Builders of 1/10 and 1/8 scale racing cars and of walking robots need a stronger steering servo that fits the frames and horns they already have. Today's servos either turn too slowly under load or fail after a wet race. We want a standard-size, high-voltage brushless RC servo: the receiver sends an angle, and the output shaft turns there and holds it. It works in mud, spray and grit, takes short stalls against kerbs, and holds a moderate load for long periods. Owners should be able to change worn gears at the bench without soldering.

It must drop into a frame opening of 41.2 x 21 mm. The lead may go in first, with the servo tilted. The frame has four fastenings of about 4 mm at 48.5 x 10.2 mm. Horns have a 25-tooth socket for a 5.94 mm spline, 4 mm deep, and an M3 screw. The receiver has a three-pole socket at 2.54 mm pitch, with plus in the middle and the signal on one wire.

| Target | Value |
|---|---|
| Yearly volume | 3,000 |
| Supply | 6.0 to 8.4 V DC |
| Stall torque at 8.4 V | 5.88 N m |
| Speed at 8.4 V, no load | 750 degrees/s |
| Travel | ±90 degrees |
| Torque held continuously, still air | 1.5 N m |
| Free play at the output | at most 1.5 degrees |
| Depth below the frame's mounting face | at most 32 mm |
| Total height, with shaft | at most 49 mm |
| Mass | at most 100 g |
| Protection | IP67 |
| Gear change | no soldering |
| Making cost | at most 70 euros |
| Tooling for the case | at most 20,000 euros |

# The design

### What the horn asks of the motor

The output needs 5.88 N m at stall and 750 degrees/s, which is 125 rpm. The frame opening limits the motor to about 17 mm across once it has walls round it. I choose a bought brushless motor, 17 x 18 mm, 5,400 rpm per volt and 0.25 ohm.

Its torque constant is 60/(2π x 5,400) = 1.77 mN m/A, so the 16 A limit gives 28.3 mN m. With a reduction of 308:1 that is 8.7 N m before losses, so the train must reach 67 % efficiency at stall. At 750 degrees/s the motor turns at 125 x 308 = 38,500 rpm. Unloaded at 8.4 V it could reach 45,400 rpm.

### Four stages folded onto three axes

Three equal stages would need 6.75:1 each. With an 11-tooth pinion of module 0.3, that means 74-tooth wheels 22 mm across, too wide for the 20.5 mm case. Four stages fit: 11:51, 11:50, 12:49 and 12:43.

In a straight row, their axes alone would span about 38 mm, and motor and output wheel would bring that to 56 mm. So I fold the train. Gears 1 and 3 share a centre pin, and gear 2 turns above the motor. The three axes stand 9.15 and 11 mm apart. The output wheel, 17.64 mm across, leaves the top cover a side wall of 1.15 mm.

Gear 2 has to sit where the motor pinion comes up. Its wheel therefore hangs from a hollow drum, 10 mm outside and 8.5 mm inside, over a 7.5 mm post. The post houses the motor pinion and carries gear 2's pin. It is cut back on one side, so gear 1 drops in from above.

### Teeth and pins at stall

The last mesh carries 5.88/0.0086 = 684 N, so it gets module 0.4 and a 3.3 mm face. The earlier meshes keep module 0.3. All gears are case-hardened 16MnCr5, turned and hobbed.

A pinion cut in one piece with its wheel would leave the hob no run-out. Each idler's pinion is made separately and pressed through a toothed hole in its wheel, against a shoulder, with retaining compound.

The smallest idler pinion is only 2.79 mm across its tooth roots, so ball bearings cannot go inside. The idlers run greased on hardened 100Cr6 pins of 2 and 1.47 mm. At 1.5 N m the centre pin sees about 79 N x 4.95 mm / 0.785 mm³ = 500 MPa if its foot can tilt. A deep foot bush holds it straighter, and I estimate 310 MPa then, still to be tested.

At stall the pin's top pushes with about 600 N. Steel bushes of 42CrMo4 spread such loads into the aluminium. The lighter end pin has a phosphor bronze bush in the cover.

### Holding the output shaft in little height

A lower bearing under the output gear would collide with gear 1's wheel, which passes 3.3 mm from the output axis. I sink a 7 x 14 x 3.5 mm bearing 2.4 mm into the gear's hub and stand it on a hollow deck post. A 6 x 10 x 2.5 mm bearing sits under the spline.

The tooth load at stall is 684/cos 20° = 728 N. It lies 1.9 mm above the lower bearing, on a span of 7.1 mm. The lower bearing takes 533 N and the upper one 195 N, against static ratings of 510 and 220 N. With a horn's pull added both must carry more, but the gear's tooth roots, 15.8 mm across, leave no room for a larger ball bearing. Needle rollers or bronze bushes must replace them within the 4.9 mm of total height still free, and a bush's friction has to fit in the 33 % that the train may lose at stall.

### Reading the angle without contact

A potentiometer would add wear and friction. Instead, a magnet on a brass stem passes down through the hollow post to an angle chip on a small board. Stem and magnet lift off with the output gear, so opening the train disturbs no wire.

### A case cut from bar

The case must carry heat out of the motor, which rules out plastic. Die casting needs a die for each of three parts. At an assumed 12,000 euros each, that is 36,000 euros, over the tooling limit. I mill all three from 6061-T6 and anodise them.

The middle case and deck are one piece. The deck's post, pin seats and bearing post are milled in one holding, which keeps the centres of gears 1 to 3 and the output true. The top cover's seats are also cut together. Five grooves, 0.6 mm deep, add cooling surface.

The motor sits in a 17.05 mm bore with heat-conducting paste. At 1.5 N m I expect 3.6 A, so the winding loses 3.6² x 0.25 = 3.2 W.

Eight short screws hold the covers. Four long ones would do, but opening the gears would then also release the bottom seal.

### Keeping water out

Each cover has a 0.6 mm cord ring round the case's spigot, squeezed to 0.48 mm. A similar ring seals the shaft, and small O-rings lie under the screw heads. Sealant on the magnet stem's thread closes the horn screw's hole.

The lead passes a silicone grommet moulded onto its wires. The grommet sits in a notch of the bottom cover. Its outer part stays less than 4 mm above the base, so the servo can tilt into its frame.

### Board, heat and wires

The control board lies under the motor, whose phase and Hall pins are soldered straight into it. That saves eight wires. Six transistors face down and press a 1 mm thermal pad to 0.75 mm against the bottom cover. Three thin wires run from the sensor board to a keyed plug on the control board. Three 1.4 mm wires form the lead: minus, plus and signal.

### Assembly from two sides

The deck bush is pressed in, then the motor goes up from below and is screwed to the deck. Both pins slip in from above. Gear 1, gear 2, the output gear and gear 3 follow, with a shim under gear 2 and another under gear 3. The upper bearing and shaft ring come next.

The sensor board and the control board, with its lead already soldered, go in from below. The covers close last. For service, four top screws open the whole train, and every gear except the motor pinion lifts out.

For the motor pinion, the bottom cover and the two board screws come off as well. The motor screws, backed out three turns and pressed down, break the paste's grip. Once they are out, motor and control board leave downwards together, still soldered. With the board 15 mm down, the sensor plug can be pulled: its wires are about 35 mm long and need 23 mm there.

The pinion is bonded with medium-strength retaining compound. Over 11 mm² and at an assumed 10 MPa, that holds 110 N, which a model-maker's pinion puller overcomes. Its jaw has 3.4 mm of free shaft under the pinion. The new pinion is bonded on in the same way, and the motor goes back with fresh paste.

### Check against the brief

- **Volume, 3,000 a year:** to be tested, once the machine time per servo is worked out. Bar stock, turning and hobbing suit it.
- **Supply, 6.0 to 8.4 V:** to be tested, above all the rail at 6.0 V under chopped current.
- **Stall torque, 5.88 N m:** missed in the load path. The motor reaches it if the train keeps 67 % efficiency, which is still to be measured, but the lower bearing is 5 % over its static rating, and a horn's pull overloads both. Tooth flanks and the centre pin also exceed their lasting strength, so stalls must stay short and the gears are wear parts. How many stalls they outlast is to be tested. The buyer must first say how many are needed, and the life of teeth and pin be worked out for that. If it falls short, the last mesh needs a wider face and the pin a thicker part inside gear 3. The model below still has the ball bearings, which must be changed before release.
- **Speed, 750 degrees/s:** to be tested with the drag of the train. The motor alone would allow 883.
- **Travel, ±90 degrees:** met by the gears, which nothing stops in a full turn. The controller must set the ends, as there is no stop pin; its software isn't in the model yet.
- **Continuous torque, 1.5 N m:** to be tested; I expect the case to run about 37 K warmer.
- **Free play, 1.5 degrees:** to be tested. The teeth give 0.4 degrees, and all plays together perhaps 1.2.
- **Frame opening and fastenings:** met, with 0.25 mm round the body and 4.3 mm open holes at 48.5 x 10.2 mm. Tilting the lead through is to be tested in frames thicker than about 2.5 mm.
- **Horn:** met. The spline is 5.94 mm with 25 teeth, and the shaft stands 4.1 mm above the boss. Its M3 thread is free for 6.4 mm.
- **Receiver plug:** the fit is met, with three poles at 2.54 mm and plus in the middle. Its contacts carry 3 A continuously, and a stall draws an estimated 6.5 to 8.5 A, cut back after 0.6 s. That overload is unsolved: the contacts' heating in repeated stalls has to be worked out, and a separate supply lead agreed with the buyer if they get too hot.
- **Depth below the mounting face:** met, 28.4 mm.
- **Total height:** met, 44.1 mm.
- **Mass:** met. The nominal value is 83 g, and my estimate by pieces is 87 g.
- **IP67:** to be tested, also with mud and grit at the shaft ring, which needs a wiper if they wear it.
- **Gear change without soldering:** met. Gears 1 to 3 and the output gear lift out from above. The motor pinion takes more work: motor and board come out below as one, and the pinion needs a puller and retaining compound. A new output gear changes the magnet's angle, so the controller's zero must be set again.
- **Making cost and tooling:** not costed. Milling without dies and plain pins for the idlers serve them, but quotes must settle both before release.

The horn adds to the miss at stall. A 20 mm horn at stall pulls with 294 N, 4.45 mm above the upper bearing. The lower bearing then takes up to 533 + 294 x 4.45/7.1 = 717 N, and the upper one up to 195 + 294 x 11.55/7.1 = 673 N, three times its rating. At 1.5 N m the pull is 75 N, and that bearing takes at most 172 N if the horn pulls at mid-spline.

design.py (build123d, millimetres) builds the pieces and their assembly, and ends with product, the parts list, where each made piece names the folder of its shop programs. Part 1 of 2:

FILE: design.py
import math

from build123d import *


# ---- Case. Its three parts share one origin: the middle of the servo's underside.
LENGTH, WIDTH, HEIGHT, CORNER_R = 40.7, 20.5, 38.7, 1.5
EDGE = 0.2  # chamfer of the outer edges
LEAD_IN, SEAT_LEAD = 0.15, 0.3  # chamfers: of small bores and tapped holes; of bearing seats and press fits
Z_SEAM, Z_LEDGE, Z_DECK, Z_PADS = 5.2, 26.4, 27.4, 28.5
GROOVES, GROOVE_PITCH, GROOVE_W, GROOVE_DEPTH, Z_GROOVE = 5, 3, 1.5, 0.6, 9.5
SPIGOT_INSET, SPIGOT_PLAY = 1, 0.04
SEAL_CORD, REBATE_W, REBATE_H = 0.6, 0.48, 0.75  # each case ring is squeezed 20 % between spigot and cover
REBATE_EDGE, REBATE_SLOPE = 0.15, 30  # lead-in, wider than the ring stands proud
REBATE_LEAD = REBATE_EDGE / math.tan(math.radians(REBATE_SLOPE))
SCREW_X, SCREW_Y = 17.6, 7.8
SCREWS = [(i * SCREW_X, j * SCREW_Y) for i in (-1, 1) for j in (-1, 1)]
CASE_THREAD, CASE_CLEAR, CASE_TAP_DEPTH = 2, 2.2, 5.8
RELIEF_X, RELIEF_Y, RELIEF_R, RELIEF_EDGE_R, Z_RELIEF = 15.3, 4.9, 2.2, 0.8, 2.2  # corner reliefs for the screw heads
RING_BORE, RING_CORD, RING_SEAT_D, RING_SEAT_H = 1.8, 0.5, 3.2, 0.4  # O-ring under each screw head, captive on its shank

# ---- Gear train: module, pinion teeth, wheel teeth, pinion shift, wheel shift. 308:1 in all.
STAGE_1 = (0.3, 11, 51, 0.35, -0.9)
STAGE_2 = (0.3, 11, 50, 0.4, -0.4)
STAGE_3 = (0.3, 12, 49, 0.45, -0.45)
STAGE_4 = (0.4, 12, 43, 0.45, -0.45)
MOTOR_PINION, PINION_1, PINION_2, PINION_3 = [(s[0], s[1], s[3]) for s in (STAGE_1, STAGE_2, STAGE_3, STAGE_4)]
WHEEL_1, WHEEL_2, WHEEL_3, OUTPUT_WHEEL = [(s[0], s[2], s[4]) for s in (STAGE_1, STAGE_2, STAGE_3, STAGE_4)]
PRESSURE_ANGLE, BACKLASH = 20, 0.02  # taken off every tooth: a mesh has 0.04, the first 0.06, and the output 0.4 degrees
X_OUTPUT = 10.5
X_CENTRE = X_OUTPUT - STAGE_4[0] * (STAGE_4[1] + STAGE_4[2]) / 2
X_MOTOR = X_CENTRE - STAGE_3[0] * (STAGE_3[1] + STAGE_3[2]) / 2
SEAT_STEP = 0.15  # a pinion's tips are turned down by this where its wheel sits, which leaves a shoulder
SOCKET_GAP = 0.005  # at each flank of a pinion in its wheel, filled with retaining compound
TOOTH_EDGE = 0.1
SHIM_T, SHIM_PLAY = 0.2, 0.05
RUNNING_PLAY, SLIP_PLAY, PRESS_FIT, LIGHT_FIT = 0.03, 0.02, 0.02, 0.01
PIN_D, CENTRE_PIN_L, Z_CENTRE_PIN = 2, 14.3, 23.3  # both pins slip in and lift out; the top cover keeps them in
END_BORE, END_PIN_L, Z_END_PIN = 1.5, 7.5, 29.9
END_PIN_D, PIN_EDGE = END_BORE - RUNNING_PLAY, 0.2
PINION_BORE = PIN_D + RUNNING_PLAY
MOTOR_PINION_L, Z_MOTOR_PINION, SHAFT_FLAT, BOND_GAP = 1.8, 27.2, 0.8, 0.025  # driven by the shaft's flat and bonded against its shoulder
Z_GEAR_1, WHEEL_1_T, PINION_1_L = Z_DECK + SHIM_T, 1, 3
Z_WHEEL_2, WHEEL_2_T, DRUM_D, DRUM_H, DRUM_EDGE, BLEND = 28.9, 1.5, 10, 5, 0.4, 0.2  # the blend is at the foot of the drum and of the output's collar
DRUM_BORE, DRUM_ROOF = 8.5, 1.3
Z_PINION_2, PINION_2_L = Z_WHEEL_2 + DRUM_H - DRUM_ROOF, 3.4
Z_PINION_3, PINION_3_L, WHEEL_3_T = Z_GEAR_1 + PINION_1_L + SHIM_T, 5.2, 1.6
Z_GEAR_TOP = Z_PINION_3 + PINION_3_L
WHEEL_3_SINK_D, WHEEL_3_SINK = 6.3, 0.15  # round the pinion's end

# ---- Output gear, heights from the underside of its hub. Only the lower outer ring is pressed, so no load of assembly goes through the balls.
UPPER_BEARING = UPPER_BORE, UPPER_INNER_D, UPPER_OUTER_D, UPPER_D, UPPER_W = 6, 7, 8.9, 10, 2.5  # open MR106: bore, the rings' shoulders, outside, width
LOWER_BEARING = LOWER_BORE, LOWER_INNER_D, LOWER_OUTER_D, LOWER_D, LOWER_W = 7, 8.6, 12.2, 14, 3.5  # open 687, which takes three quarters of the tooth force
RACE_W, RACE_DEPTH, BALL_GAP = 1, 0.15, 0.04
Z_OUTPUT, HUB_D, HUB_H, OUTPUT_WHEEL_T = 30, 15.4, 0.9, 3.3
COLLAR_D, COLLAR_TOP, OUTPUT_H = 6.6, 6.5, 14.1
JOURNAL_D = UPPER_BORE - LIGHT_FIT  # g6
LOWER_SEAT_H, RECESS_D, RECESS_H = 2.4, 12, 2.7  # the recess clears the lower bearing's inner ring and cage
SPLINE_TEETH, SPLINE_D, SPLINE_ROOT_D, SPLINE_L, SPLINE_EDGE = 25, 5.94, 5.3, 3.8, 0.35  # 25-tooth servo spline, 90 degree serrations
RUN_OUT_D, RUN_OUT_W = 5.2, 0.5  # the broach runs out in a groove under the spline
JOURNAL_TOP = OUTPUT_H - SPLINE_L - RUN_OUT_W
HORN_THREAD, HORN_SINK = 3, 0.3  # M3 horn screw
SHAFT_RING_BORE, SHAFT_RING_CORD = 5.8, 0.6
Z_LOWER_BEARING, Z_UPPER_BEARING = Z_OUTPUT + LOWER_SEAT_H - LOWER_W, Z_OUTPUT + COLLAR_TOP

# ---- Flanged bushes at the pins' ends, which also take the gears' thrust: bore, outside, flange, length. The press closes a bore by 0.01
DECK_BUSH, CENTRE_BUSH, END_BUSH = (PIN_D + SLIP_PLAY, 3.5, 4.5, 3.8), (PINION_BORE, 3.5, 4.5, 1.5), (END_BORE, 2.5, 3.1, 1.5)
FLANGE_T = SHIM_T
REAM_STOCK, REAM_LEAD = 0.2, 0.5  # a reamed blind hole ends in a short piece of its drilled hole

# ---- Deck
PAD_X, PAD_Y, PAD_R = 14.1, 4.4, 9.1  # two pads at the motor end, hollowed round gear 2
CRESCENT_X, CRESCENT_R = 12.9, 8  # one pad across the output end
POST_D, Z_POST = 7.5, Z_PINION_2 - SHIM_T  # houses the motor pinion and carries the end pin
PINION_ROOM_D, Z_PINION_ROOM = 4.6, 29.4
WHEEL_ROOM_R = 7.85  # both posts are cut back to this round the centre pin, so that gear 1 drops on from above
STEM_BORE, BEARING_POST_D, Z_BEARING_POST = 5, LOWER_BORE - SLIP_PLAY, Z_LOWER_BEARING + LOWER_W - 0.1  # hollow post in the lower bearing

# ---- Motor and its seat
MOTOR_D, MOTOR_L, MOTOR_SHAFT_D, MOTOR_NOSE_D, MOTOR_NOSE_H = 17, 18, 2, 6, 1
MOTOR_CAN_T, MOTOR_CAP_T, ROTOR_D, ROTOR_L, AIR_GAP = 0.5, 2.5, 8, 12, 0.25
MOTOR_SEAT_D, NOSE_ROOM_D, NOSE_ROOM_H, Z_CEILING = 17.05, 6.2, 1.2, 22.8  # heat-conducting paste fills the gap round the can
MOTOR_SCREW_Y, MOTOR_SCREW_SINK_D, Z_MOTOR_SCREW = 6.5, 3.6, 26
SMALL_THREAD, SMALL_CLEAR, SMALL_TAP_DEPTH, SMALL_SCREW_L, MOTOR_SCREW_L = 1.6, 1.8, 3.8, 4, 5
PHASE_PIN_D, HALL_PIN_D, PIN_STUB = 1, 0.5, 0.4
X_PHASE_PINS, BRIDGE_PITCH, X_HALL_PINS, HALL_PITCH = -7.5, 3.9, -16, 1.27
PHASE_PINS = [(X_PHASE_PINS, k * BRIDGE_PITCH) for k in (-1, 0, 1)]
HALL_PINS = [(X_HALL_PINS, k * HALL_PITCH) for k in range(-2, 3)]

# ---- Electronics bay, boards and angle sensor
BAY_X0, BAY_X1, BAY_Y, BAY_R, BAY_BOSS_R = 0.8, 18.3, 8.3, 3.1, 1.8
SHELF_X, SHELF_Y, Z_SHELF = 8.2, 4.8, 16
WEB_RELIEF = 2
BOARD_T, Z_BOARD_TOP, BOARD_PLAY, BOARD_END = 1, 3.8, 0.4, 18
Z_BOARD = Z_BOARD_TOP - BOARD_T
BOARD_SCREWS = [(-1, j * 6.8) for j in (-1, 1)]
Z_FLOOR, COVER_WALL, POCKET_R = 1, 0.8, 1.6
SENSOR_X0, SENSOR_X1, SENSOR_Y, SENSOR_R = -8.5, 3.5, 7.9, 1.5  # about the output axis
SENSOR_SCREW_Y = 6.2
STEM_AF, STEM_THREAD_L, Z_STEM = 4, 5, 18.8  # stem and magnet pass through the post, so the output gear lifts off with them
STEM_RELIEF_D, STEM_RELIEF_W, STEM_TIP, STEM_END_D = 2.2, 1.3, 0.4, 3.9
MAGNET_D, MAGNET_H, GLUE_GAP = 3, 2, 0.1
STEM_SHOULDER = Z_OUTPUT + RECESS_H - Z_STEM
FET_W, FET_H, FET_OFFSET = 3.3, 1.05, 3.3  # PowerPAK 1212-8; a high-side and a low-side transistor flank each phase pin
HIGH_FETS = [(x + FET_OFFSET, y) for x, y in PHASE_PINS]
LOW_FETS = [(x - FET_OFFSET, y) for x, y in PHASE_PINS]
HEAT_PAD = (10, 11, 1)  # squeezed 25 % between the transistors and the bottom cover
SOCKET_AT, SOCKET, PLUG, PLUG_SEAT = (11.2, 5.2), (2.9, 5, 4.25), (2, 4, 5), 1.3  # JST SH, three poles at 1 mm
SENSOR_WIRE_D, SENSOR_BEND, SENSOR_WIRE_HOLE = 0.55, 1.7, 0.6
SENSOR_LOOP_R, SENSOR_LOOP_Y, Z_SENSOR_LOOP = 4, -3.5, 12.7
SENSOR_PADS = [(SOCKET_AT[0] - 2 * SENSOR_LOOP_R, SOCKET_AT[1] + k * 1.3) for k in (-1, 0, 1)]
PHASE_HOLE, HALL_HOLE = 1.4, 0.7

# ---- Lead. It leaves under the board by a notch in the bottom cover, low enough to tilt through a frame opening of 41.2 x 21
WIRE_D, WIRE_PITCH, WIRE_BEND = 1.4, 1.8, 4.5  # 20 AWG, thin silicone wall
Z_LEAD = Z_BOARD - WIRE_D / 2
NOTCH_W, GROMMET_SQUEEZE = 5.8, 0.15
GROMMET_FLANGE_W, GROMMET_LIP, GROMMET_LIP_T, GROMMET_BOOT, GROMMET_NOSE = 7.2, (7.4, 3.6), 0.7, (6.2, 2.6), 2
LEAD_PADS = [(13.3, k * 2.1) for k in (-1, 0, 1)]  # minus, plus, signal
LEAD_HOLE, LEAD_EXIT = 1.5, Location((LENGTH / 2, 0, Z_LEAD))
LEAD_PLUG, LEAD_PLUG_PITCH = (7.9, 14, 2.6), 2.54  # three-pole servo plug at 2.54
LEAD_WAY, LEAD_PLUG_AT = [(36, 24, 55), (55, 52, 55), (45, 69, 180), (23, 69, 180), (11, 62, 245)], (5.5, 50, 245)

# ---- Top cover
EAR_SPAN, EAR_W, EAR_T, EAR_R, Z_EAR = 54.5, 18.5, 2.5, 2, 28.4
EAR_HOLES, EAR_HOLE_D, EAR_SLOT = (48.5, 10.2), 4.3, 2.8  # standard servo mounting, 48 to 49 x 10 to 10.4
RIB_W, RIB_L, RIB_H = 1.6, 4, 1.5
ROOF_EDGE, BOSS_D, Z_BOSS, BOSS_EDGE, Z_TOP_RELIEF = 0.5, 13.5, 40, 0.6, 35.4  # the shaft stands 4.1 above the boss, for a horn's socket of 4
GEAR_ROOM_R, Z_GEAR_ROOM, UPPER_ROOM_R, UPPER_WHEEL_R = 9.1, 34.6, 5.5, 8.1
END_PLAY = 0.1  # of each gear and of the output's bearings
Z_BUSH = Z_GEAR_TOP + END_PLAY
Z_UPPER_ROOM = Z_BUSH + FLANGE_T
COVER_BUSHES = [(X_CENTRE, CENTRE_BUSH), (X_MOTOR, END_BUSH)]
BEARING_SEAT_D, Z_BEARING_SEAT = UPPER_D + LIGHT_FIT, Z_UPPER_BEARING + UPPER_W + END_PLAY  # G6
GLAND_D, GLAND_H, SHAFT_CLEAR_D = 6.95, 0.6, 6.2  # the shaft ring is squeezed 20 %
TOP_SCREW_L, BOTTOM_SCREW_L = 12, 6
COVER_AT, COVER_TURN = (24, 38), 45
TOP_SCREWS_AT = [(-11 + 2.5 * k, 17 + 4.5 * k) for k in range(4)]

BASE = (Align.CENTER, Align.CENTER, Align.MIN)
HANG = (Align.CENTER, Align.CENTER, Align.MAX)
UNDER = (180, 0, 0)


def level(z):
    return Plane.XY.offset(z)


def edges_at(part, z):
    return part.edges().filter_by_position(Axis.Z, z - 0.001, z + 0.001).filter_by(Plane.XY)


def face_at(part, z):
    return part.faces().filter_by(Plane.XY).filter_by_position(Axis.Z, z - 0.001, z + 0.001)[0]


def mouth_at(part, z):
    """The rims of the pockets that open in the face at this height."""
    return [edge for wire in face_at(part, z).inner_wires() for edge in wire.edges()]


def seat_depth(bush):
    return bush[3] - FLANGE_T


def on_floor(x, y, heading):
    """A place whose y axis points along the heading."""
    return Location((x, y, 0), (0, 0, heading - 90))


def corners_near(sketch, points):
    return [v for v in sketch.vertices() if any(math.dist((abs(v.X), abs(v.Y)), p) < 0.01 for p in points)]


# ---- Teeth
def pitch_r(gear):
    return gear[0] * gear[1] / 2


def tip_r(gear):
    return pitch_r(gear) + gear[0] * (1 + gear[2])


def root_r(gear):
    return tip_r(gear) - 2.25 * gear[0]


def seat_r(gear):
    return tip_r(gear) - SEAT_STEP


def half_tooth(gear, r):
    """Half the angle that an involute tooth spans at radius r."""
    module, teeth, shift = gear
    a = math.radians(PRESSURE_ANGLE)
    b = math.acos(min(pitch_r(gear) * math.cos(a) / r, 1))
    thickness = module * (math.pi / 2 + 2 * shift * math.tan(a)) - BACKLASH
    return thickness / (module * teeth) + math.tan(a) - a - math.tan(b) + b


def polar(r, a):
    return r * math.cos(a), r * math.sin(a)


def toothed(gear):
    """A spur gear's outline, with a tooth on +x."""
    root, tip, step = root_r(gear), tip_r(gear), math.tau / gear[1]
    foot = max(root, pitch_r(gear) * math.cos(math.radians(PRESSURE_ANGLE)))
    flank = [(r, half_tooth(gear, r)) for r in (foot, (foot + tip) / 2, tip)]
    with BuildLine() as tooth:
        for side in (-1, 1):
            ThreePointArc(*[polar(r, side * half) for r, half in flank])
            if foot > root:
                Line(polar(root, side * flank[0][1]), polar(foot, side * flank[0][1]))
        ThreePointArc(*[polar(tip, k * flank[2][1]) for k in (-1, 0, 1)])
        ThreePointArc(polar(root, flank[0][1]), polar(root, step / 2), polar(root, step - flank[0][1]))
    with BuildSketch() as sketch:
        add(Face(Wire([edge.rotate(Axis.Z, math.degrees(k * step)) for k in range(gear[1]) for edge in tooth.edges()])))
    return sketch.sketch


def socket_points(pinion):
    """The broached hole that a pinion is pressed into. It centres on the turned tips, 0.01 tight across, and its flanks follow the involute without pinching it."""
    inner, outer = pitch_r(pinion) - 0.1, seat_r(pinion) - LIGHT_FIT / 2
    flank = [(r, half_tooth(pinion, r) + SOCKET_GAP / r) for r in (inner + (outer - inner) * k / 3 for k in range(4))]
    tooth = [(r, -half) for r, half in flank] + flank[::-1]
    return [polar(r, k * math.tau / pinion[1] + half) for k in range(pinion[1]) for r, half in tooth]


def turned(points):
    """A half section (radius, height) about z."""
    with BuildSketch(Plane.XZ) as section:
        Polygon(*points, align=None)
    return section.sketch


def pinion_profile(gear, length, seat, bore):
    """Half section of a pinion's blank, from the end that carries the wheel."""
    e, tip, low = TOOTH_EDGE, tip_r(gear), seat_r(gear)
    start = [(low - SEAT_LEAD, 0), (low, SEAT_LEAD), (low, seat), (tip, seat)] if seat else [(tip - e, 0), (tip, e)]
    return [(bore / 2, 0), *start, (tip, length - e), (tip - e, length), (bore / 2, length)]


def pinion(gear, length, seat, bore, seat_on_top=False):
    profile = [(r + 0.01 * (r == tip_r(gear)), length - z if seat_on_top else z) for r, z in pinion_profile(gear, length, seat, bore)]
    with BuildPart() as part:
        extrude(toothed(gear), length)
        revolve(turned(profile), Axis.Z, mode=Mode.INTERSECT)
        if bore:
            with Locations(Location((0, 0, 0), UNDER)):
                CounterSinkHole(bore / 2, bore / 2 + LEAD_IN, length, 90)
    return part.part


def flat_wheel(gear, thickness, its_pinion):
    with BuildPart() as part:
        extrude(toothed(gear), thickness)
        with BuildSketch():
            Polygon(*socket_points(its_pinion), align=None)
        extrude(amount=thickness, mode=Mode.SUBTRACT)
    return part.part


def flatted_shaft(gap=0):
    """The section of the motor shaft's end."""
    with BuildSketch() as sketch:
        Circle(MOTOR_SHAFT_D / 2 + gap)
        with Locations((SHAFT_FLAT + gap, 0)):
            Rectangle(1, MOTOR_SHAFT_D, align=(Align.MIN, Align.CENTER), mode=Mode.SUBTRACT)
    return sketch.sketch


def make_motor_pinion():
    with BuildPart() as part:
        add(pinion(MOTOR_PINION, MOTOR_PINION_L, 0, 0))
        extrude(flatted_shaft(BOND_GAP), MOTOR_PINION_L, mode=Mode.SUBTRACT)
    return part.part


def make_gear_1_wheel():
    return flat_wheel(WHEEL_1, WHEEL_1_T, PINION_1)


def make_gear_1_pinion():
    return pinion(PINION_1, PINION_1_L, WHEEL_1_T, PINION_BORE)


def make_gear_2_drum():
    with BuildPart() as part:
        extrude(toothed(WHEEL_2), WHEEL_2_T)
        Cylinder(DRUM_D / 2, DRUM_H, align=BASE)
        chamfer(edges_at(part, DRUM_H), DRUM_EDGE)
        chamfer(mouth_at(part, WHEEL_2_T), BLEND)
        Cylinder(DRUM_BORE / 2, DRUM_H - DRUM_ROOF, align=BASE, mode=Mode.SUBTRACT)
        with BuildSketch():
            Polygon(*socket_points(PINION_2), align=None)
        extrude(amount=DRUM_H, mode=Mode.SUBTRACT)
    return part.part


def make_gear_2_pinion():
    return pinion(PINION_2, PINION_2_L, DRUM_ROOF, END_BORE)


def make_gear_3_wheel():
    with BuildPart() as part:
        add(flat_wheel(WHEEL_3, WHEEL_3_T, PINION_3))
        with Locations((0, 0, WHEEL_3_T)):
            Hole(WHEEL_3_SINK_D / 2, WHEEL_3_SINK)
    return part.part


def make_gear_3_pinion():
    return pinion(PINION_3, PINION_3_L, WHEEL_3_T, PINION_BORE, seat_on_top=True)


def serration(depth):
    """One V groove of the spline, on +x, out to that depth from its root."""
    root = SPLINE_ROOT_D / 2
    return [(root + depth, -depth), (root, 0), (root + depth, depth)]


def output_hub_profile():
    """Half section from the hub's face up to the wheel's."""
    hub, tip = HUB_D / 2, tip_r(OUTPUT_WHEEL)
    return [(hub - LEAD_IN, 0), (hub, LEAD_IN), (hub, HUB_H), (tip - TOOTH_EDGE, HUB_H), (tip, HUB_H + TOOTH_EDGE)]


def output_shaft_profile():
    """Half section from the wheel's rim up: collar, journal for the bearing and the shaft ring, spline."""
    wheel_top, tip, collar, journal, r = HUB_H + OUTPUT_WHEEL_T, tip_r(OUTPUT_WHEEL), COLLAR_D / 2, JOURNAL_D / 2, SPLINE_D / 2
    return [(tip, wheel_top - TOOTH_EDGE), (tip - TOOTH_EDGE, wheel_top), (collar + BLEND, wheel_top), (collar, wheel_top + BLEND), (collar, COLLAR_TOP),
            (journal, COLLAR_TOP), (journal, JOURNAL_TOP), (r, JOURNAL_TOP + RUN_OUT_W), (r, OUTPUT_H - SPLINE_EDGE), (r - SPLINE_EDGE, OUTPUT_H)]


def make_output_gear():
    blank = [(r + 0.01 * (r == tip_r(OUTPUT_WHEEL)), z) for r, z in output_hub_profile() + output_shaft_profile()]
    journal, floor, spline_foot = JOURNAL_D / 2, RUN_OUT_D / 2, OUTPUT_H - SPLINE_L
    with BuildPart() as part:
        extrude(toothed(OUTPUT_WHEEL), OUTPUT_H)
        revolve(turned([(0, 0), *blank, (0, OUTPUT_H)]), Axis.Z, mode=Mode.INTERSECT)
        revolve(turned([(journal + LEAD_IN, JOURNAL_TOP - 2 * LEAD_IN), (journal - LEAD_IN, JOURNAL_TOP), (floor, JOURNAL_TOP), (floor, spline_foot), (journal + LEAD_IN, spline_foot)]), Axis.Z, mode=Mode.SUBTRACT)
        with BuildSketch(level(spline_foot)):
            with PolarLocations(0, SPLINE_TEETH):
                Polygon(*serration(0.5), align=None)
        extrude(amount=SPLINE_L, mode=Mode.SUBTRACT)
        with Locations(Location((0, 0, 0), UNDER)):
            Hole((LOWER_D - LIGHT_FIT) / 2, LOWER_SEAT_H)  # N7 seat of the lower bearing
            Hole(RECESS_D / 2, RECESS_H)
        chamfer(mouth_at(part, 0), SEAT_LEAD)
        with Locations((0, 0, OUTPUT_H)):
            CounterSinkHole(HORN_THREAD / 2, HORN_THREAD / 2 + HORN_SINK, OUTPUT_H, 90)
    return part.part


def make_centre_pin():
    return ring(0, PIN_D, CENTRE_PIN_L, PIN_EDGE)


def make_end_pin():
    return ring(0, END_PIN_D, END_PIN_L, PIN_EDGE)


def bush_profile(sizes):
    """Half section of a bush's outside, from the flange's face."""
    _, outside, flange, length = sizes
    r = (outside + PRESS_FIT) / 2
    return [(flange / 2, 0), (flange / 2, FLANGE_T), (r, FLANGE_T), (r, length - EDGE), (r - EDGE, length)]


def bush(sizes):
    bore, length = sizes[0], sizes[3]
    with BuildPart() as part:
        revolve(turned([(0, 0), *bush_profile(sizes), (0, length)]), Axis.Z)
        with Locations(Location((0, 0, 0), UNDER)):
            CounterSinkHole(bore / 2, bore / 2 + LEAD_IN, length, 90)
    return part.part


def make_deck_bush():
    return bush(DECK_BUSH)


def make_centre_bush():
    return bush(CENTRE_BUSH)


def make_end_bush():
    return bush(END_BUSH)


def make_magnet_stem():
    top, thread_r, relief_top, flat = STEM_SHOULDER + STEM_THREAD_L, HORN_THREAD / 2, STEM_SHOULDER + STEM_RELIEF_W, STEM_END_D / 2
    with BuildPart() as part:
        with BuildSketch():
            RegularPolygon(STEM_AF / 2, 6, major_radius=False)
        extrude(amount=top)
        revolve(turned([(0, 0), (flat, 0), (flat + 1, 1), (flat + 1, STEM_SHOULDER), (STEM_RELIEF_D / 2, STEM_SHOULDER), (STEM_RELIEF_D / 2, relief_top),
                        (thread_r, relief_top), (thread_r, top - STEM_TIP), (thread_r - STEM_TIP, top), (0, top)]), Axis.Z, mode=Mode.INTERSECT)
        Cylinder((MAGNET_D + GLUE_GAP) / 2, MAGNET_H, align=BASE, mode=Mode.SUBTRACT)
    return part.part


# ---- Outlines that the case parts share
def outline(inset=0):
    with BuildSketch() as sketch:
        RectangleRounded(LENGTH - 2 * inset, WIDTH - 2 * inset, CORNER_R)
    return sketch.sketch


def spigot(grow=0):
    with BuildSketch() as sketch:
        RectangleRounded(LENGTH - 2 * (SPIGOT_INSET - grow), WIDTH - 2 * (SPIGOT_INSET - grow), CORNER_R + grow)
    return sketch.sketch


def relieved():
    """The case's outline less the four corners, where the screw heads sit."""
    with BuildSketch() as sketch:
        Rectangle(LENGTH, 2 * RELIEF_Y)
        Rectangle(2 * RELIEF_X, WIDTH)
        fillet(corners_near(sketch, [(RELIEF_X, RELIEF_Y)]), RELIEF_R)
        fillet(corners_near(sketch, [(LENGTH / 2, RELIEF_Y), (RELIEF_X, WIDTH / 2)]), RELIEF_EDGE_R)
    return sketch.sketch


def board_room(inset=0):
    """The bottom cover's pocket, which goes round the corner reliefs."""
    x, y = LENGTH / 2 - SPIGOT_INSET - inset, WIDTH / 2 - SPIGOT_INSET - inset
    neck_x, neck_y = RELIEF_X - COVER_WALL - inset, RELIEF_Y - COVER_WALL - inset
    with BuildSketch() as sketch:
        Rectangle(2 * x, 2 * neck_y)
        Rectangle(2 * neck_x, 2 * y)
        fillet(corners_near(sketch, [(x, neck_y), (neck_x, y)]), POCKET_R - inset)
        fillet(corners_near(sketch, [(neck_x, neck_y)]), RELIEF_R + COVER_WALL + inset)
    return sketch.sketch


def bay():
    """The room beside the motor, round the two screw bosses."""
    with BuildSketch() as sketch:
        with Locations(((BAY_X0 + BAY_X1) / 2, 0)):
            Rectangle(BAY_X1 - BAY_X0, 2 * BAY_Y)
        with Locations(*SCREWS):
            Circle(BAY_BOSS_R, mode=Mode.SUBTRACT)
        fillet(sketch.vertices(), BAY_R)
    return sketch.sketch


def upper_bay():
    """The upper bay, round the two shelves that carry the sensor board."""
    with BuildSketch() as sketch:
        with Locations((BAY_X0, 0)):
            RectangleRounded(SHELF_X - BAY_X0, 2 * BAY_Y, BAY_R, align=(Align.MIN, Align.CENTER))
            RectangleRounded(BAY_X1 - BAY_X0, 2 * SHELF_Y, BAY_R, align=(Align.MIN, Align.CENTER))
    return sketch.sketch


def web_relief():
    """Here the web between motor and bay stands clear of the board's tracks."""
    with BuildSketch() as sketch:
        with Locations(((X_MOTOR + X_OUTPUT) / 2, 0)):
            RectangleRounded(X_OUTPUT - X_MOTOR, 2 * SHELF_Y, BAY_R)
    return sketch.sketch


def board_outline():
    """The control board stops short of the grommet."""
    with BuildSketch() as sketch:
        add(board_room(BOARD_PLAY))
        with Locations((BOARD_END, 0)):
            Rectangle(LENGTH, WIDTH, align=(Align.MIN, Align.CENTER), mode=Mode.SUBTRACT)
    return sketch.sketch


def pads():
    with BuildSketch() as motor_end:
        with Locations(*[(-PAD_X - 5, j * (PAD_Y + 5)) for j in (-1, 1)]):
            Rectangle(10, 10)
        with Locations((X_MOTOR, 0)):
            Circle(PAD_R, mode=Mode.SUBTRACT)
    with BuildSketch() as sketch:
        with Locations((CRESCENT_X, 0)):
            Rectangle(10, WIDTH, align=(Align.MIN, Align.CENTER))
        with Locations((X_OUTPUT, 0)):
            Circle(CRESCENT_R, mode=Mode.SUBTRACT)
        add(motor_end.sketch)
        add(spigot(), mode=Mode.INTERSECT)
    return sketch.sketch


def make_middle_case():
    with BuildPart() as part:
        extrude(level(Z_SEAM) * outline(), Z_LEDGE - Z_SEAM)
        chamfer(edges_at(part, Z_SEAM) + edges_at(part, Z_LEDGE), EDGE)
        with BuildSketch(*[level(Z_GROOVE + k * GROOVE_PITCH) for k in range(GROOVES)]):  # cooling grooves
            Rectangle(2 * LENGTH, 2 * WIDTH)
            RectangleRounded(LENGTH - 2 * GROOVE_DEPTH, WIDTH - 2 * GROOVE_DEPTH, CORNER_R, mode=Mode.SUBTRACT)
        extrude(amount=GROOVE_W, mode=Mode.SUBTRACT)
        extrude(level(Z_BOARD_TOP) * spigot(), Z_SEAM - Z_BOARD_TOP)
        chamfer(edges_at(part, Z_BOARD_TOP), EDGE)
        extrude(level(Z_LEDGE) * spigot(), Z_DECK - Z_LEDGE)
        chamfer(edges_at(part, Z_DECK), TOOTH_EDGE)

        # deck: pads, the two posts and the room between them for gear 1
        extrude(level(Z_LEDGE) * pads(), Z_PADS - Z_LEDGE)
        with Locations((X_MOTOR, 0, Z_DECK)):
            Cylinder(POST_D / 2, Z_POST - Z_DECK, align=BASE)
        with Locations((X_OUTPUT, 0, Z_DECK)):
            Cylinder(LOWER_INNER_D / 2, Z_LOWER_BEARING - Z_DECK, align=BASE)
            Cylinder(BEARING_POST_D / 2, Z_BEARING_POST - Z_DECK, align=BASE)
        chamfer(edges_at(part, Z_PADS) + edges_at(part, Z_POST), LEAD_IN)
        chamfer(edges_at(part, Z_BEARING_POST), SEAT_LEAD)
        with Locations((X_CENTRE, 0, Z_DECK)):
            Cylinder(WHEEL_ROOM_R, Z_POST - Z_DECK, align=BASE, mode=Mode.SUBTRACT)

        # motor seat and electronics bay, from below
        with Locations(Location((X_MOTOR, 0, Z_BOARD_TOP), UNDER)):
            CounterSinkHole(MOTOR_SEAT_D / 2, MOTOR_SEAT_D / 2 + SEAT_LEAD, Z_CEILING - Z_BOARD_TOP, 90)
            Hole(NOSE_ROOM_D / 2, Z_CEILING + NOSE_ROOM_H - Z_BOARD_TOP)
            Hole(PINION_ROOM_D / 2, Z_PINION_ROOM - Z_BOARD_TOP)
        extrude(level(Z_BOARD_TOP) * bay(), Z_SHELF - Z_BOARD_TOP, mode=Mode.SUBTRACT)
        extrude(level(Z_SHELF) * upper_bay(), Z_CEILING - Z_SHELF, mode=Mode.SUBTRACT)
        extrude(level(Z_BOARD_TOP) * web_relief(), WEB_RELIEF, mode=Mode.SUBTRACT)

        # holes from above
        with Locations((X_OUTPUT, 0, Z_BEARING_POST)):
            CounterSinkHole(STEM_BORE / 2, STEM_BORE / 2 + LEAD_IN, Z_BEARING_POST - Z_CEILING, 90)
        with Locations((X_MOTOR, 0, Z_POST)):
            CounterSinkHole(END_BORE / 2, END_BORE / 2 + LEAD_IN, Z_POST - Z_END_PIN, 90)
        with Locations((X_CENTRE, 0, Z_DECK)):
            CounterSinkHole(DECK_BUSH[1] / 2, DECK_BUSH[1] / 2 + LEAD_IN, seat_depth(DECK_BUSH), 90)
            Hole((DECK_BUSH[1] - REAM_STOCK) / 2, Z_DECK - Z_CENTRE_PIN)
        with Locations(*[(X_MOTOR, j * MOTOR_SCREW_Y, Z_DECK) for j in (-1, 1)]):
            CounterBoreHole(SMALL_CLEAR / 2, MOTOR_SCREW_SINK_D / 2, Z_DECK - Z_MOTOR_SCREW, Z_DECK - Z_CEILING)
        with Locations(*[(x, y, Z_PADS) for x, y in SCREWS]):
            CounterSinkHole(CASE_THREAD / 2, CASE_THREAD / 2 + LEAD_IN, CASE_TAP_DEPTH, 90)

        # tapped holes from below
        with Locations(*[Location((x, y, Z_BOARD_TOP), UNDER) for x, y in SCREWS]):
            Hole(CASE_THREAD / 2, CASE_TAP_DEPTH)
        with Locations(*[Location((x, y, Z_BOARD_TOP), UNDER) for x, y in BOARD_SCREWS], *[Location((X_OUTPUT, j * SENSOR_SCREW_Y, Z_SHELF), UNDER) for j in (-1, 1)]):
            Hole(SMALL_THREAD / 2, SMALL_TAP_DEPTH)
    return part.part


def make_bottom_cover():
    with BuildPart() as part:
        extrude(level(Z_RELIEF) * outline(), Z_SEAM - Z_RELIEF)
        extrude(relieved(), Z_RELIEF)
        chamfer(edges_at(part, 0) + edges_at(part, Z_SEAM), EDGE)
        extrude(level(Z_SEAM - REBATE_H) * spigot(REBATE_W), REBATE_H, mode=Mode.SUBTRACT)
        chamfer(mouth_at(part, Z_SEAM), REBATE_EDGE, REBATE_LEAD, reference=face_at(part, Z_SEAM))
        extrude(level(Z_BOARD_TOP) * spigot(SPIGOT_PLAY), Z_SEAM - Z_BOARD_TOP, mode=Mode.SUBTRACT)
        extrude(level(Z_FLOOR) * board_room(), Z_BOARD_TOP - Z_FLOOR, mode=Mode.SUBTRACT)
        with Locations((LENGTH / 2, 0, Z_FLOOR)):  # the lead's notch, by which the cover goes on one way only
            Box(4 * SPIGOT_INSET, NOTCH_W, Z_SEAM, align=BASE, mode=Mode.SUBTRACT)
        with Locations(*[Location((x, y, Z_RELIEF), UNDER) for x, y in SCREWS]):
            CounterBoreHole(CASE_CLEAR / 2, RING_SEAT_D / 2, RING_SEAT_H, Z_BOARD_TOP - Z_RELIEF)
    return part.part


def ears():
    with BuildSketch() as sketch:
        RectangleRounded(EAR_SPAN, EAR_W, EAR_R)
        with GridLocations(*EAR_HOLES, 2, 2):
            Circle(EAR_HOLE_D / 2, mode=Mode.SUBTRACT)
        with GridLocations(EAR_SPAN, EAR_HOLES[1], 2, 2):
            Rectangle(EAR_SPAN - EAR_HOLES[0], EAR_SLOT, mode=Mode.SUBTRACT)
    return sketch.sketch


def ribs():
    with BuildSketch() as sketch:
        SlotOverall(LENGTH + 2 * RIB_L, RIB_W)
    return sketch.sketch


def gear_room():
    with BuildSketch() as sketch:
        with Locations(((X_MOTOR + X_OUTPUT) / 2, 0)):
            SlotCenterToCenter(X_OUTPUT - X_MOTOR, 2 * GEAR_ROOM_R)
    return sketch.sketch


def upper_gear_room():
    """Room for gear 3's wheel, gear 2's pinion and the output's collar."""
    with BuildSketch() as sketch:
        with Locations(((X_MOTOR + X_OUTPUT) / 2, 0)):
            SlotCenterToCenter(X_OUTPUT - X_MOTOR, 2 * UPPER_ROOM_R)
        with Locations((X_CENTRE, 0)):
            Circle(UPPER_WHEEL_R)
    return sketch.sketch


def make_top_cover():
    with BuildPart() as part:
        extrude(level(Z_LEDGE) * outline(), Z_TOP_RELIEF - Z_LEDGE)
        extrude(level(Z_TOP_RELIEF) * relieved(), HEIGHT - Z_TOP_RELIEF)
        chamfer(edges_at(part, Z_LEDGE), EDGE)
        chamfer(edges_at(part, HEIGHT), ROOF_EDGE)
        with Locations((X_OUTPUT, 0, HEIGHT)):
            Cylinder(BOSS_D / 2, Z_BOSS - HEIGHT, align=BASE)
        chamfer(edges_at(part, Z_BOSS), BOSS_EDGE)
        extrude(level(Z_EAR) * ears(), EAR_T)
        extrude(level(Z_EAR + EAR_T) * ribs(), RIB_H)

        # inside: seal rebate, spigot seat and the rooms of the gears
        extrude(level(Z_LEDGE) * spigot(REBATE_W), REBATE_H, mode=Mode.SUBTRACT)
        chamfer(mouth_at(part, Z_LEDGE), REBATE_EDGE, REBATE_LEAD, reference=face_at(part, Z_LEDGE))
        extrude(level(Z_LEDGE) * spigot(SPIGOT_PLAY), Z_PADS - Z_LEDGE, mode=Mode.SUBTRACT)
        chamfer(mouth_at(part, Z_LEDGE + REBATE_H), REBATE_EDGE, REBATE_LEAD, reference=face_at(part, Z_LEDGE + REBATE_H))
        extrude(level(Z_LEDGE) * gear_room(), Z_GEAR_ROOM - Z_LEDGE, mode=Mode.SUBTRACT)
        extrude(level(Z_GEAR_ROOM) * upper_gear_room(), Z_UPPER_ROOM - Z_GEAR_ROOM, mode=Mode.SUBTRACT)

        # seats of the bushes, the upper bearing and the shaft ring
        for x, sizes in COVER_BUSHES:
            with Locations(Location((x, 0, Z_UPPER_ROOM), UNDER)):
                CounterBoreHole((sizes[1] - REAM_STOCK) / 2, sizes[1] / 2, seat_depth(sizes), seat_depth(sizes) + REAM_LEAD)
        chamfer(mouth_at(part, Z_UPPER_ROOM), LEAD_IN)
        for d, lead, mouth, top in ((BEARING_SEAT_D, SEAT_LEAD, Z_UPPER_ROOM, Z_BEARING_SEAT), (GLAND_D, LEAD_IN, Z_BEARING_SEAT, Z_BEARING_SEAT + GLAND_H)):
            with Locations(Location((X_OUTPUT, 0, mouth), UNDER)):
                CounterSinkHole(d / 2, d / 2 + lead, top - mouth, 90)
        with Locations((X_OUTPUT, 0, Z_BOSS)):
            Hole(SHAFT_CLEAR_D / 2, Z_BOSS - Z_BEARING_SEAT)
        with Locations(*[(x, y, Z_TOP_RELIEF) for x, y in SCREWS]):
            CounterBoreHole(CASE_CLEAR / 2, RING_SEAT_D / 2, RING_SEAT_H, Z_TOP_RELIEF - Z_PADS)
    return part.part


def lead_cores(length):
    """The three wires, where they pass the grommet."""
    with BuildPart() as part:
        with BuildSketch(Plane.YZ):
            with GridLocations(WIRE_PITCH, 1, 3, 1):
                Circle(WIRE_D / 2)
        extrude(amount=length / 2, both=True)
    return part.part


def make_grommet():
    """Moulded onto the wires, so that it takes a pull on the lead. The notch's wall lies between its flange and its lip, and the case ring runs through its top. Its origin is where the lead leaves the case."""
    floor, top = Z_FLOOR - GROMMET_SQUEEZE - Z_LEAD, Z_SEAM + GROMMET_SQUEEZE - Z_LEAD
    wires, pocket = lead_cores(4 * GROMMET_NOSE), Pos(-LENGTH / 2, 0) * board_room()
    with BuildPart() as part:
        with BuildSketch(level(floor)):  # flange, under the spigot's end
            Rectangle(LENGTH - 2 * BAY_X1, GROMMET_FLANGE_W)
            add(pocket, mode=Mode.INTERSECT)
        extrude(amount=Z_BOARD_TOP - Z_FLOOR + 2 * GROMMET_SQUEEZE)
        with Locations((-SPIGOT_INSET, 0, floor)):  # neck, in the notch
            Box(SPIGOT_INSET, NOTCH_W + 2 * GROMMET_SQUEEZE, top - floor, align=(Align.MIN, Align.CENTER, Align.MIN))
        with Locations((-SPIGOT_INSET, 0, top)):  # the rebate runs on, and presses the ring from below as well
            Box(REBATE_W, WIDTH, SEAL_CORD, align=(Align.MIN, Align.CENTER, Align.MAX), mode=Mode.SUBTRACT)
        with BuildSketch(Plane.YZ):
            RectangleRounded(*GROMMET_LIP, 0.5)
        extrude(amount=GROMMET_LIP_T)
        with BuildSketch(Plane.YZ):
            SlotOverall(*GROMMET_BOOT)
        extrude(amount=GROMMET_NOSE)
        chamfer(part.edges().group_by(Axis.X)[-1], EDGE)
        add(wires, mode=Mode.SUBTRACT)
    return part.part


def make_control_board():
    with BuildPart() as part:
        extrude(board_outline(), BOARD_T)
        for points, d in ((BOARD_SCREWS, SMALL_CLEAR), (PHASE_PINS, PHASE_HOLE), (HALL_PINS, HALL_HOLE), (LEAD_PADS, LEAD_HOLE)):
            with Locations(*points):
                Hole(d / 2)
    return part.part


def sensor_outline():
    with BuildSketch() as sketch:
        with Locations(((SENSOR_X0 + SENSOR_X1) / 2, 0)):
            RectangleRounded(SENSOR_X1 - SENSOR_X0, 2 * SENSOR_Y, SENSOR_R)
    return sketch.sketch


def make_sensor_board():
    with BuildPart() as part:
        extrude(sensor_outline(), BOARD_T)
        with GridLocations(1, 2 * SENSOR_SCREW_Y, 1, 2):
            Hole(SMALL_CLEAR / 2)
        with Locations(*[(x - X_OUTPUT, y) for x, y in SENSOR_PADS]):
            Hole(SENSOR_WIRE_HOLE / 2)
    return part.part


# ---- Bought parts
def make_motor_can():
    """Can and end caps, from the front face down, with three phase pins and five Hall pins."""
    with BuildPart() as part:
        Cylinder(MOTOR_D / 2, MOTOR_L, align=HANG)
        chamfer(part.edges().filter_by(GeomType.CIRCLE), 0.3)
        Cylinder(MOTOR_NOSE_D / 2, MOTOR_NOSE_H, align=BASE)
        with Locations((0, 0, -MOTOR_CAP_T)):
            Cylinder(MOTOR_D / 2 - MOTOR_CAN_T, MOTOR_L - 2 * MOTOR_CAP_T, align=HANG, mode=Mode.SUBTRACT)
        Hole((MOTOR_SHAFT_D + RUNNING_PLAY) / 2)
        with GridLocations(1, 2 * MOTOR_SCREW_Y, 1, 2):
            Hole(SMALL_THREAD / 2, MOTOR_CAP_T)
        for points, d in ((PHASE_PINS, PHASE_PIN_D), (HALL_PINS, HALL_PIN_D)):
            with Locations(*[(x - X_MOTOR, y, -MOTOR_L) for x, y in points]):
                Cylinder(d / 2, Z_CEILING - MOTOR_L - Z_BOARD + PIN_STUB, align=HANG)
    return part.part


def make_motor_stator():
    with BuildPart() as part:
        with Locations((0, 0, -MOTOR_L / 2)):
            Cylinder(MOTOR_D / 2 - MOTOR_CAN_T, ROTOR_L - 1)
            Hole(ROTOR_D / 2 + AIR_GAP)
    return part.part


def make_motor_rotor():
    with BuildPart() as part:
        with Locations((0, 0, -MOTOR_L + 0.3)):
            Cylinder(MOTOR_SHAFT_D / 2, Z_MOTOR_PINION - Z_CEILING + MOTOR_L - 0.3, align=BASE)
        extrude(level(Z_MOTOR_PINION - Z_CEILING) * flatted_shaft(), MOTOR_PINION_L)
        chamfer(part.edges().group_by(Axis.Z)[-1], LEAD_IN)
        with Locations((0, 0, -MOTOR_L / 2)):
            Cylinder(ROTOR_D / 2, ROTOR_L)
            Cylinder(MOTOR_SHAFT_D / 2 + 0.8, MOTOR_L - 2 * MOTOR_CAP_T - 0.1)
    return part.part


def ring(bore, d, height, edge=0):
    with BuildPart() as part:
        Cylinder(d / 2, height, align=BASE)
        if bore:
            Hole(bore / 2)
        if edge:
            chamfer(part.edges().filter_by(GeomType.CIRCLE), edge)
    return part.part


def bearing_ring(half, width):
    with BuildPart() as part:
        revolve(turned(half + [(r, width - z) for r, z in reversed(half)]), Axis.Z)
    return part.part


def raceway(sizes, gap=0):
    """The lower half of the inner ring's groove."""
    r, middle = sizes[1] / 2 + gap, sizes[4] / 2
    return [(r, middle - RACE_W / 2 + gap), (r - RACE_DEPTH, middle - RACE_W / 4 + gap)]


def bearing_inner(sizes):
    a, b = sizes[0] / 2, sizes[1] / 2
    return bearing_ring([(a, 0.1), (a + 0.1, 0), (b - 0.1, 0), (b, 0.1), *raceway(sizes)], sizes[4])


def bearing_outer(sizes):
    """Outer ring, with a plain ring for the balls and their cage."""
    a, b, c = sizes[1] / 2 + BALL_GAP, sizes[2] / 2, sizes[3] / 2
    return bearing_ring([*raceway(sizes, BALL_GAP)[::-1], (a, 0.2), (b - 0.4, 0.2), (b - 0.3, 0.5), (b, 0.5), (b, 0), (c - 0.15, 0), (c, 0.15)], sizes[4])


def o_ring(bore, cord):
    with BuildPart() as part:
        Torus((bore + cord) / 2, cord / 2)
    return part.part


def make_case_ring():
    """An O-ring, stretched round a spigot."""
    path = spigot(SEAL_CORD / 2 - 0.03).wire()
    with BuildPart() as part:
        with BuildSketch(Plane(path @ 0, z_dir=path % 0)):
            Circle(SEAL_CORD / 2)
        sweep(path=path)
    return part.part


def pan_screw(d, length):
    """ISO 7045, cross recessed."""
    with BuildPart() as part:
        with BuildSketch(Plane.XZ):
            with BuildLine():
                Polyline((0.6 * d, 0.8 * d), (0, 0.8 * d), (0, -length), (0.38 * d, -length), (d / 2, 0.12 * d - length), (d / 2, 0), (d, 0), (d, 0.35 * d))
                RadiusArc((d, 0.35 * d), (0.6 * d, 0.8 * d), -0.6 * d)
            make_face()
        revolve(axis=Axis.Z)
        with BuildSketch(level(0.8 * d)):
            Rectangle(1.05 * d, 0.25 * d)
            Rectangle(0.25 * d, 1.05 * d)
        extrude(amount=-0.45 * d, mode=Mode.SUBTRACT)
    return part.part


def cap_screw(d, length):
    """ISO 4762."""
    with BuildPart() as part:
        revolve(turned([(0, -length), (0.38 * d, -length), (d / 2, 0.12 * d - length), (d / 2, 0), (0.95 * d, 0), (0.95 * d, 0.9 * d), (0.87 * d, d), (0, d)]), Axis.Z)
        with BuildSketch(level(d)):
            RegularPolygon(0.375 * d, 6, major_radius=False)
        extrude(amount=-0.55 * d, mode=Mode.SUBTRACT)
    return part.part


def block(x, y, z):
    with BuildPart() as part:
        Box(x, y, z, align=BASE)
    return part.part


def make_sensor_socket():
    with BuildPart() as part:
        Box(*SOCKET, align=BASE)
        with Locations((0, 0, PLUG_SEAT)):
            Box(PLUG[0] - 2 * PRESS_FIT, PLUG[1] - 2 * PRESS_FIT, PLUG[2], align=BASE, mode=Mode.SUBTRACT)
            with Locations((PLUG[0] / 2, 0)):
                Box(0.5, 1, PLUG[2], align=BASE, mode=Mode.SUBTRACT)  # keyway
    return part.part


def make_sensor_plug():
    with BuildPart() as part:
        Box(*PLUG, align=BASE)
        with Locations((PLUG[0] / 2, 0)):
            Box(0.4, 0.9, PLUG[2], align=BASE)  # key
        with Locations((0, 0, PLUG[2])):
            Box(SOCKET[0], SOCKET[1], 1, align=HANG)  # grip
            with GridLocations(1, 1, 1, 3):
                Hole(0.35, 2)
    return part.part


def make_lead_plug():
    """The wires enter at y = 0; two chamfered edges key it."""
    with BuildPart() as part:
        Box(*LEAD_PLUG, align=(Align.CENTER, Align.MIN, Align.MIN))
        chamfer(part.edges().filter_by(Axis.Y).group_by(Axis.Z)[-1], 0.5)
        for y, side in ((0, 1.6), (LEAD_PLUG[1], 1)):
            with Locations(*[(k * LEAD_PLUG_PITCH, y, LEAD_PLUG[2] / 2) for k in (-1, 0, 1)]):
                Box(side, 8, side, mode=Mode.SUBTRACT)
    return part.part


def lead_wire(k, finish):
    """From its pad, where its bared end is bent up into the hole, through the grommet, on edge round the corner of the case and over the floor to the plug."""
    y, x_nose, r = k * WIRE_PITCH, LENGTH / 2 + GROMMET_NOSE, WIRE_BEND
    way = [([*LEAD_PADS[k + 1], Z_LEAD], [1, 0, 0]), ([BOARD_END, y, Z_LEAD], [1, 0, 0]), ([x_nose, y, Z_LEAD], [1, 0, 0]), ([x_nose + r, y + r, Z_LEAD - k * WIRE_D], [0, 1, 0])]
    lying = [(place, Pos(-y, 0, WIRE_D / 2)) for place in LEAD_WAY] + [(LEAD_PLUG_AT, Pos(-k * LEAD_PLUG_PITCH, depth, LEAD_PLUG[2] / 2)) for depth in (-2, 3)]
    way += [(list((on_floor(*place) * shift).position), [*polar(1, math.radians(place[2])), 0]) for place, shift in lying]
    return {"d": WIRE_D, "finish": finish, "through": [["case", *point] for point in way]}


def sensor_wire(k, finish):
    """From the plug to the sensor board, in a loop over the capacitor: long enough to plug it in with the control board beside the case."""
    x, y, (x_pad, y_pad) = SOCKET_AT[0], SOCKET_AT[1] - k, SENSOR_PADS[k + 1]
    z = Z_SENSOR_LOOP - k * SENSOR_WIRE_D
    down, up = SENSOR_BEND + (1 - k) * SENSOR_WIRE_D, SENSOR_BEND + (1 + k) * SENSOR_WIRE_D
    way = [([x, y, Z_BOARD_TOP + PLUG_SEAT + PLUG[2] - 1.5], [0, 0, 1]), ([x, y, z - down], [0, 0, 1]), ([x, y - down, z], [0, -1, 0]), ([x, SENSOR_LOOP_Y, z], [0, -1, 0]),
           ([x - SENSOR_LOOP_R, SENSOR_LOOP_Y - SENSOR_LOOP_R, z], [-1, 0, 0]), ([x_pad, SENSOR_LOOP_Y, z], [0, 1, 0]), ([x_pad, y_pad - up, z], [0, 1, 0]),
           ([x_pad, y_pad, z + up], [0, 0, 1]), ([x_pad, y_pad, Z_SHELF - BOARD_T / 2], [0, 0, 1])]
    return {"d": SENSOR_WIRE_D, "finish": finish, "through": [["case", *point] for point in way]}

if __name__ == "__main__":
    case_ring, motor_screw = make_case_ring(), pan_screw(SMALL_THREAD, MOTOR_SCREW_L)
    small_screw, screw_ring = pan_screw(SMALL_THREAD, SMALL_SCREW_L), o_ring(RING_BORE, RING_CORD)
    bottom_screw, top_screw = pan_screw(CASE_THREAD, BOTTOM_SCREW_L), cap_screw(CASE_THREAD, TOP_SCREW_L)
    fet = block(FET_W, FET_W, FET_H)
    motor = Location((X_MOTOR, 0, Z_CEILING))
    aside = Location((*COVER_AT, -Z_LEDGE), (0, 0, COVER_TURN))
    assembly = Compound(children=[
        Location((0, 0, 0)) * make_middle_case(),  # Middle case-1
        Location((0, 0, 0)) * make_bottom_cover(),  # Bottom cover-1
        motor * make_motor_can(),  # Motor can-1
        motor * make_motor_stator(),  # Motor stator-1
        motor * make_motor_rotor(),  # Motor rotor-1
        *[Location((X_MOTOR, j * MOTOR_SCREW_Y, Z_MOTOR_SCREW)) * motor_screw for j in (-1, 1)],  # Motor screw
        Location((X_MOTOR, 0, Z_MOTOR_PINION)) * make_motor_pinion(),  # Motor pinion-1
        Location((X_CENTRE, 0, Z_GEAR_1), UNDER) * make_deck_bush(),  # Deck bush-1
        Location((X_CENTRE, 0, Z_CENTRE_PIN)) * make_centre_pin(),  # Centre pin-1
        Location((X_MOTOR, 0, Z_END_PIN)) * make_end_pin(),  # End pin-1
        Location((X_CENTRE, 0, Z_PINION_3 - SHIM_T)) * ring(PIN_D + SHIM_PLAY, 2 * PIN_D, SHIM_T),  # Shim-1
        Location((X_MOTOR, 0, Z_POST)) * ring(END_BORE + SHIM_PLAY, 2 * END_BORE, SHIM_T),  # End shim-1
        Location((X_CENTRE, 0, Z_GEAR_1)) * make_gear_1_wheel(),  # Gear 1 wheel-1
        Location((X_CENTRE, 0, Z_GEAR_1)) * make_gear_1_pinion(),  # Gear 1 pinion-1
        Location((X_MOTOR, 0, Z_WHEEL_2)) * make_gear_2_drum(),  # Gear 2 drum-1
        Location((X_MOTOR, 0, Z_PINION_2)) * make_gear_2_pinion(),  # Gear 2 pinion-1
        Location((X_CENTRE, 0, Z_GEAR_TOP - WHEEL_3_T)) * make_gear_3_wheel(),  # Gear 3 wheel-1
        Location((X_CENTRE, 0, Z_PINION_3)) * make_gear_3_pinion(),  # Gear 3 pinion-1
        Location((X_OUTPUT, 0, Z_OUTPUT)) * make_output_gear(),  # Output gear-1
        Location((X_OUTPUT, 0, Z_LOWER_BEARING)) * bearing_inner(LOWER_BEARING),  # Lower bearing inner ring-1
        Location((X_OUTPUT, 0, Z_LOWER_BEARING)) * bearing_outer(LOWER_BEARING),  # Lower bearing outer ring-1
        Location((X_OUTPUT, 0, Z_UPPER_BEARING)) * bearing_inner(UPPER_BEARING),  # Bearing inner ring-1
        Location((X_OUTPUT, 0, Z_UPPER_BEARING)) * bearing_outer(UPPER_BEARING),  # Bearing outer ring-1
        Location((X_OUTPUT, 0, Z_UPPER_BEARING + UPPER_W + SHAFT_RING_CORD / 2)) * o_ring(SHAFT_RING_BORE, SHAFT_RING_CORD),  # Shaft ring-1
        Location((X_OUTPUT, 0, Z_STEM)) * make_magnet_stem(),  # Magnet stem-1
        Location((X_OUTPUT, 0, Z_STEM)) * ring(0, MAGNET_D, MAGNET_H, 0.15),  # Magnet-1
        Location((X_OUTPUT, 0, Z_SHELF - BOARD_T)) * make_sensor_board(),  # Sensor board-1
        *[Location((X_OUTPUT, j * SENSOR_SCREW_Y, Z_SHELF - BOARD_T), UNDER) * small_screw for j in (-1, 1)],  # Sensor screw
        Location((0, 0, Z_BOARD)) * make_control_board(),  # Control board-1
        *[Location((x, y, Z_BOARD), UNDER) * small_screw for x, y in BOARD_SCREWS],  # Board screw
        *[Location((x, y, Z_BOARD - FET_H)) * fet for x, y in HIGH_FETS],  # High-side transistor
        *[Location((x, y, Z_BOARD - FET_H)) * fet for x, y in LOW_FETS],  # Low-side transistor
        Location((*SOCKET_AT, Z_BOARD_TOP)) * make_sensor_socket(),  # Sensor socket-1
        Location((*SOCKET_AT, Z_BOARD_TOP + PLUG_SEAT)) * make_sensor_plug(),  # Sensor plug-1
        Location((X_PHASE_PINS, 0, Z_FLOOR)) * block(*HEAT_PAD),  # Thermal pad-1
        LEAD_EXIT * make_grommet(),  # Grommet-1
        on_floor(*LEAD_PLUG_AT) * make_lead_plug(),  # Lead plug-1
        *[Location((0, 0, z)) * case_ring for z in (Z_SEAM - SEAL_CORD / 2, Z_LEDGE + SEAL_CORD / 2)],  # Case ring
        *[Location((x, y, Z_RELIEF), UNDER) * bottom_screw for x, y in SCREWS],  # Bottom screw
        *[Location((x, y, Z_RELIEF + RING_SEAT_H / 2)) * screw_ring for x, y in SCREWS],  # Screw ring
        aside * make_top_cover(),  # Top cover-1
        aside * Location((X_CENTRE, 0, Z_BUSH)) * make_centre_bush(),  # Centre bush-1
        aside * Location((X_MOTOR, 0, Z_BUSH)) * make_end_bush(),  # End bush-1
        *[Location((x, y, CASE_THREAD), UNDER) * top_screw for x, y in TOP_SCREWS_AT],  # Top screw
        *[Location((x, y, CASE_THREAD + RING_CORD / 2)) * screw_ring for x, y in TOP_SCREWS_AT],  # Screw ring
    ])

    def copies(name, first, last):
        return [f"{name}-{k}" for k in range(first, last + 1)]

    def put(names, way, travel):
        return {"put": names, "from": way, "travel": travel}

    def made(folder, material, finish, **more):
        return {"folder": folder, "material": material, "finish": finish, **more}

    def hinge(name, x, z, **more):
        return {"name": name, "type": "hinge", "on": "case", "moves": name, "at": [x, 0, z], "axis": [0, 0, 1], **more}

    def mesh(follows, drive, stage, pinion_copy, wheel_copy):
        return {"follows": follows, "drive": drive, "ratio": -stage[2] / stage[1], "between": [pinion_copy, wheel_copy]}

    UP, DOWN = [0, 0, 1], [0, 0, -1]
    ALLOY, GEAR_STEEL, BLACK = "aluminium 6061-T6", "case-hardening steel 16MnCr5", "black anodised"
    MOTOR = "brushless inrunner motor 17 x 18, 8.4 V, 16 A peak, 5400 KV, 0.25 ohm, Hall sensors, solder pins, flatted shaft"
    UPPER, LOWER = "ball bearing MR106, open, 6 x 10 x 2.5, static 220 N", "ball bearing 687, open, 7 x 14 x 3.5, static 510 N"
    product = {
        "name": "Brushless high-voltage RC servo, 60 kg cm",
        "yearly": 3000,
        "pieces": {
            "Middle case": made("middle_case", ALLOY, BLACK, inside="aluminium"),
            "Bottom cover": made("bottom_cover", ALLOY, BLACK),
            "Top cover": made("top_cover", ALLOY, BLACK),
            "Motor pinion": made("motor_pinion", GEAR_STEEL, "steel"),
            "Gear 1 wheel": made("gear_1_wheel", GEAR_STEEL, "blackened steel"),
            "Gear 1 pinion": made("gear_1_pinion", GEAR_STEEL, "blackened steel"),
            "Gear 2 drum": made("gear_2_drum", GEAR_STEEL, "steel"),
            "Gear 2 pinion": made("gear_2_pinion", GEAR_STEEL, "steel"),
            "Gear 3 wheel": made("gear_3_wheel", GEAR_STEEL, "steel"),
            "Gear 3 pinion": made("gear_3_pinion", GEAR_STEEL, "steel"),
            "Output gear": made("output_gear", GEAR_STEEL, "steel", threads=[{"male": False, "d": HORN_THREAD, "pitch": 0.5, "from": [0, 0, RECESS_H], "to": [0, 0, OUTPUT_H]}]),
            "Centre pin": made("centre_pin", "bearing steel 100Cr6", "steel"),
            "End pin": made("end_pin", "bearing steel 100Cr6", "steel"),
            "Deck bush": made("deck_bush", "alloy steel 42CrMo4", "steel"),  # as sold, 30 HRC; the pin stands still in its bushes
            "Centre bush": made("centre_bush", "alloy steel 42CrMo4", "steel"),
            "End bush": made("end_bush", "phosphor bronze", "bronze"),
            "Magnet stem": made("magnet_stem", "brass C360", "brass", threads=[{"male": True, "d": HORN_THREAD, "pitch": 0.5, "from": [0, 0, STEM_SHOULDER + STEM_RELIEF_W], "to": [0, 0, STEM_SHOULDER + STEM_THREAD_L]}]),
            "Grommet": made("grommet", "silicone", "black rubber"),
            "Control board": made("control_board", "FR4", "green"),
            "Sensor board": made("sensor_board", "FR4", "green"),
            "Motor can": {"bought": MOTOR, "material": "steel", "finish": "nickel", "grams": 7.5,
                          "threads": [{"male": False, "d": SMALL_THREAD, "pitch": 0.35, "from": [0, j * MOTOR_SCREW_Y, 0], "to": [0, j * MOTOR_SCREW_Y, -MOTOR_CAP_T]} for j in (-1, 1)]},
            "Motor stator": {"bought": MOTOR, "material": "copper", "finish": "copper", "grams": 9.5},
            "Motor rotor": {"bought": MOTOR, "material": "steel", "finish": "steel", "grams": 4.7},
            "Shim": {"bought": "shim washer 2 x 4 x 0.2", "material": "spring steel", "finish": "steel", "grams": 0.01},
            "End shim": {"bought": "shim washer 1.5 x 3 x 0.2", "material": "spring steel", "finish": "steel", "grams": 0.01},
            "Lower bearing inner ring": {"bought": LOWER, "material": "bearing steel 100Cr6", "finish": "steel", "grams": 0.55},
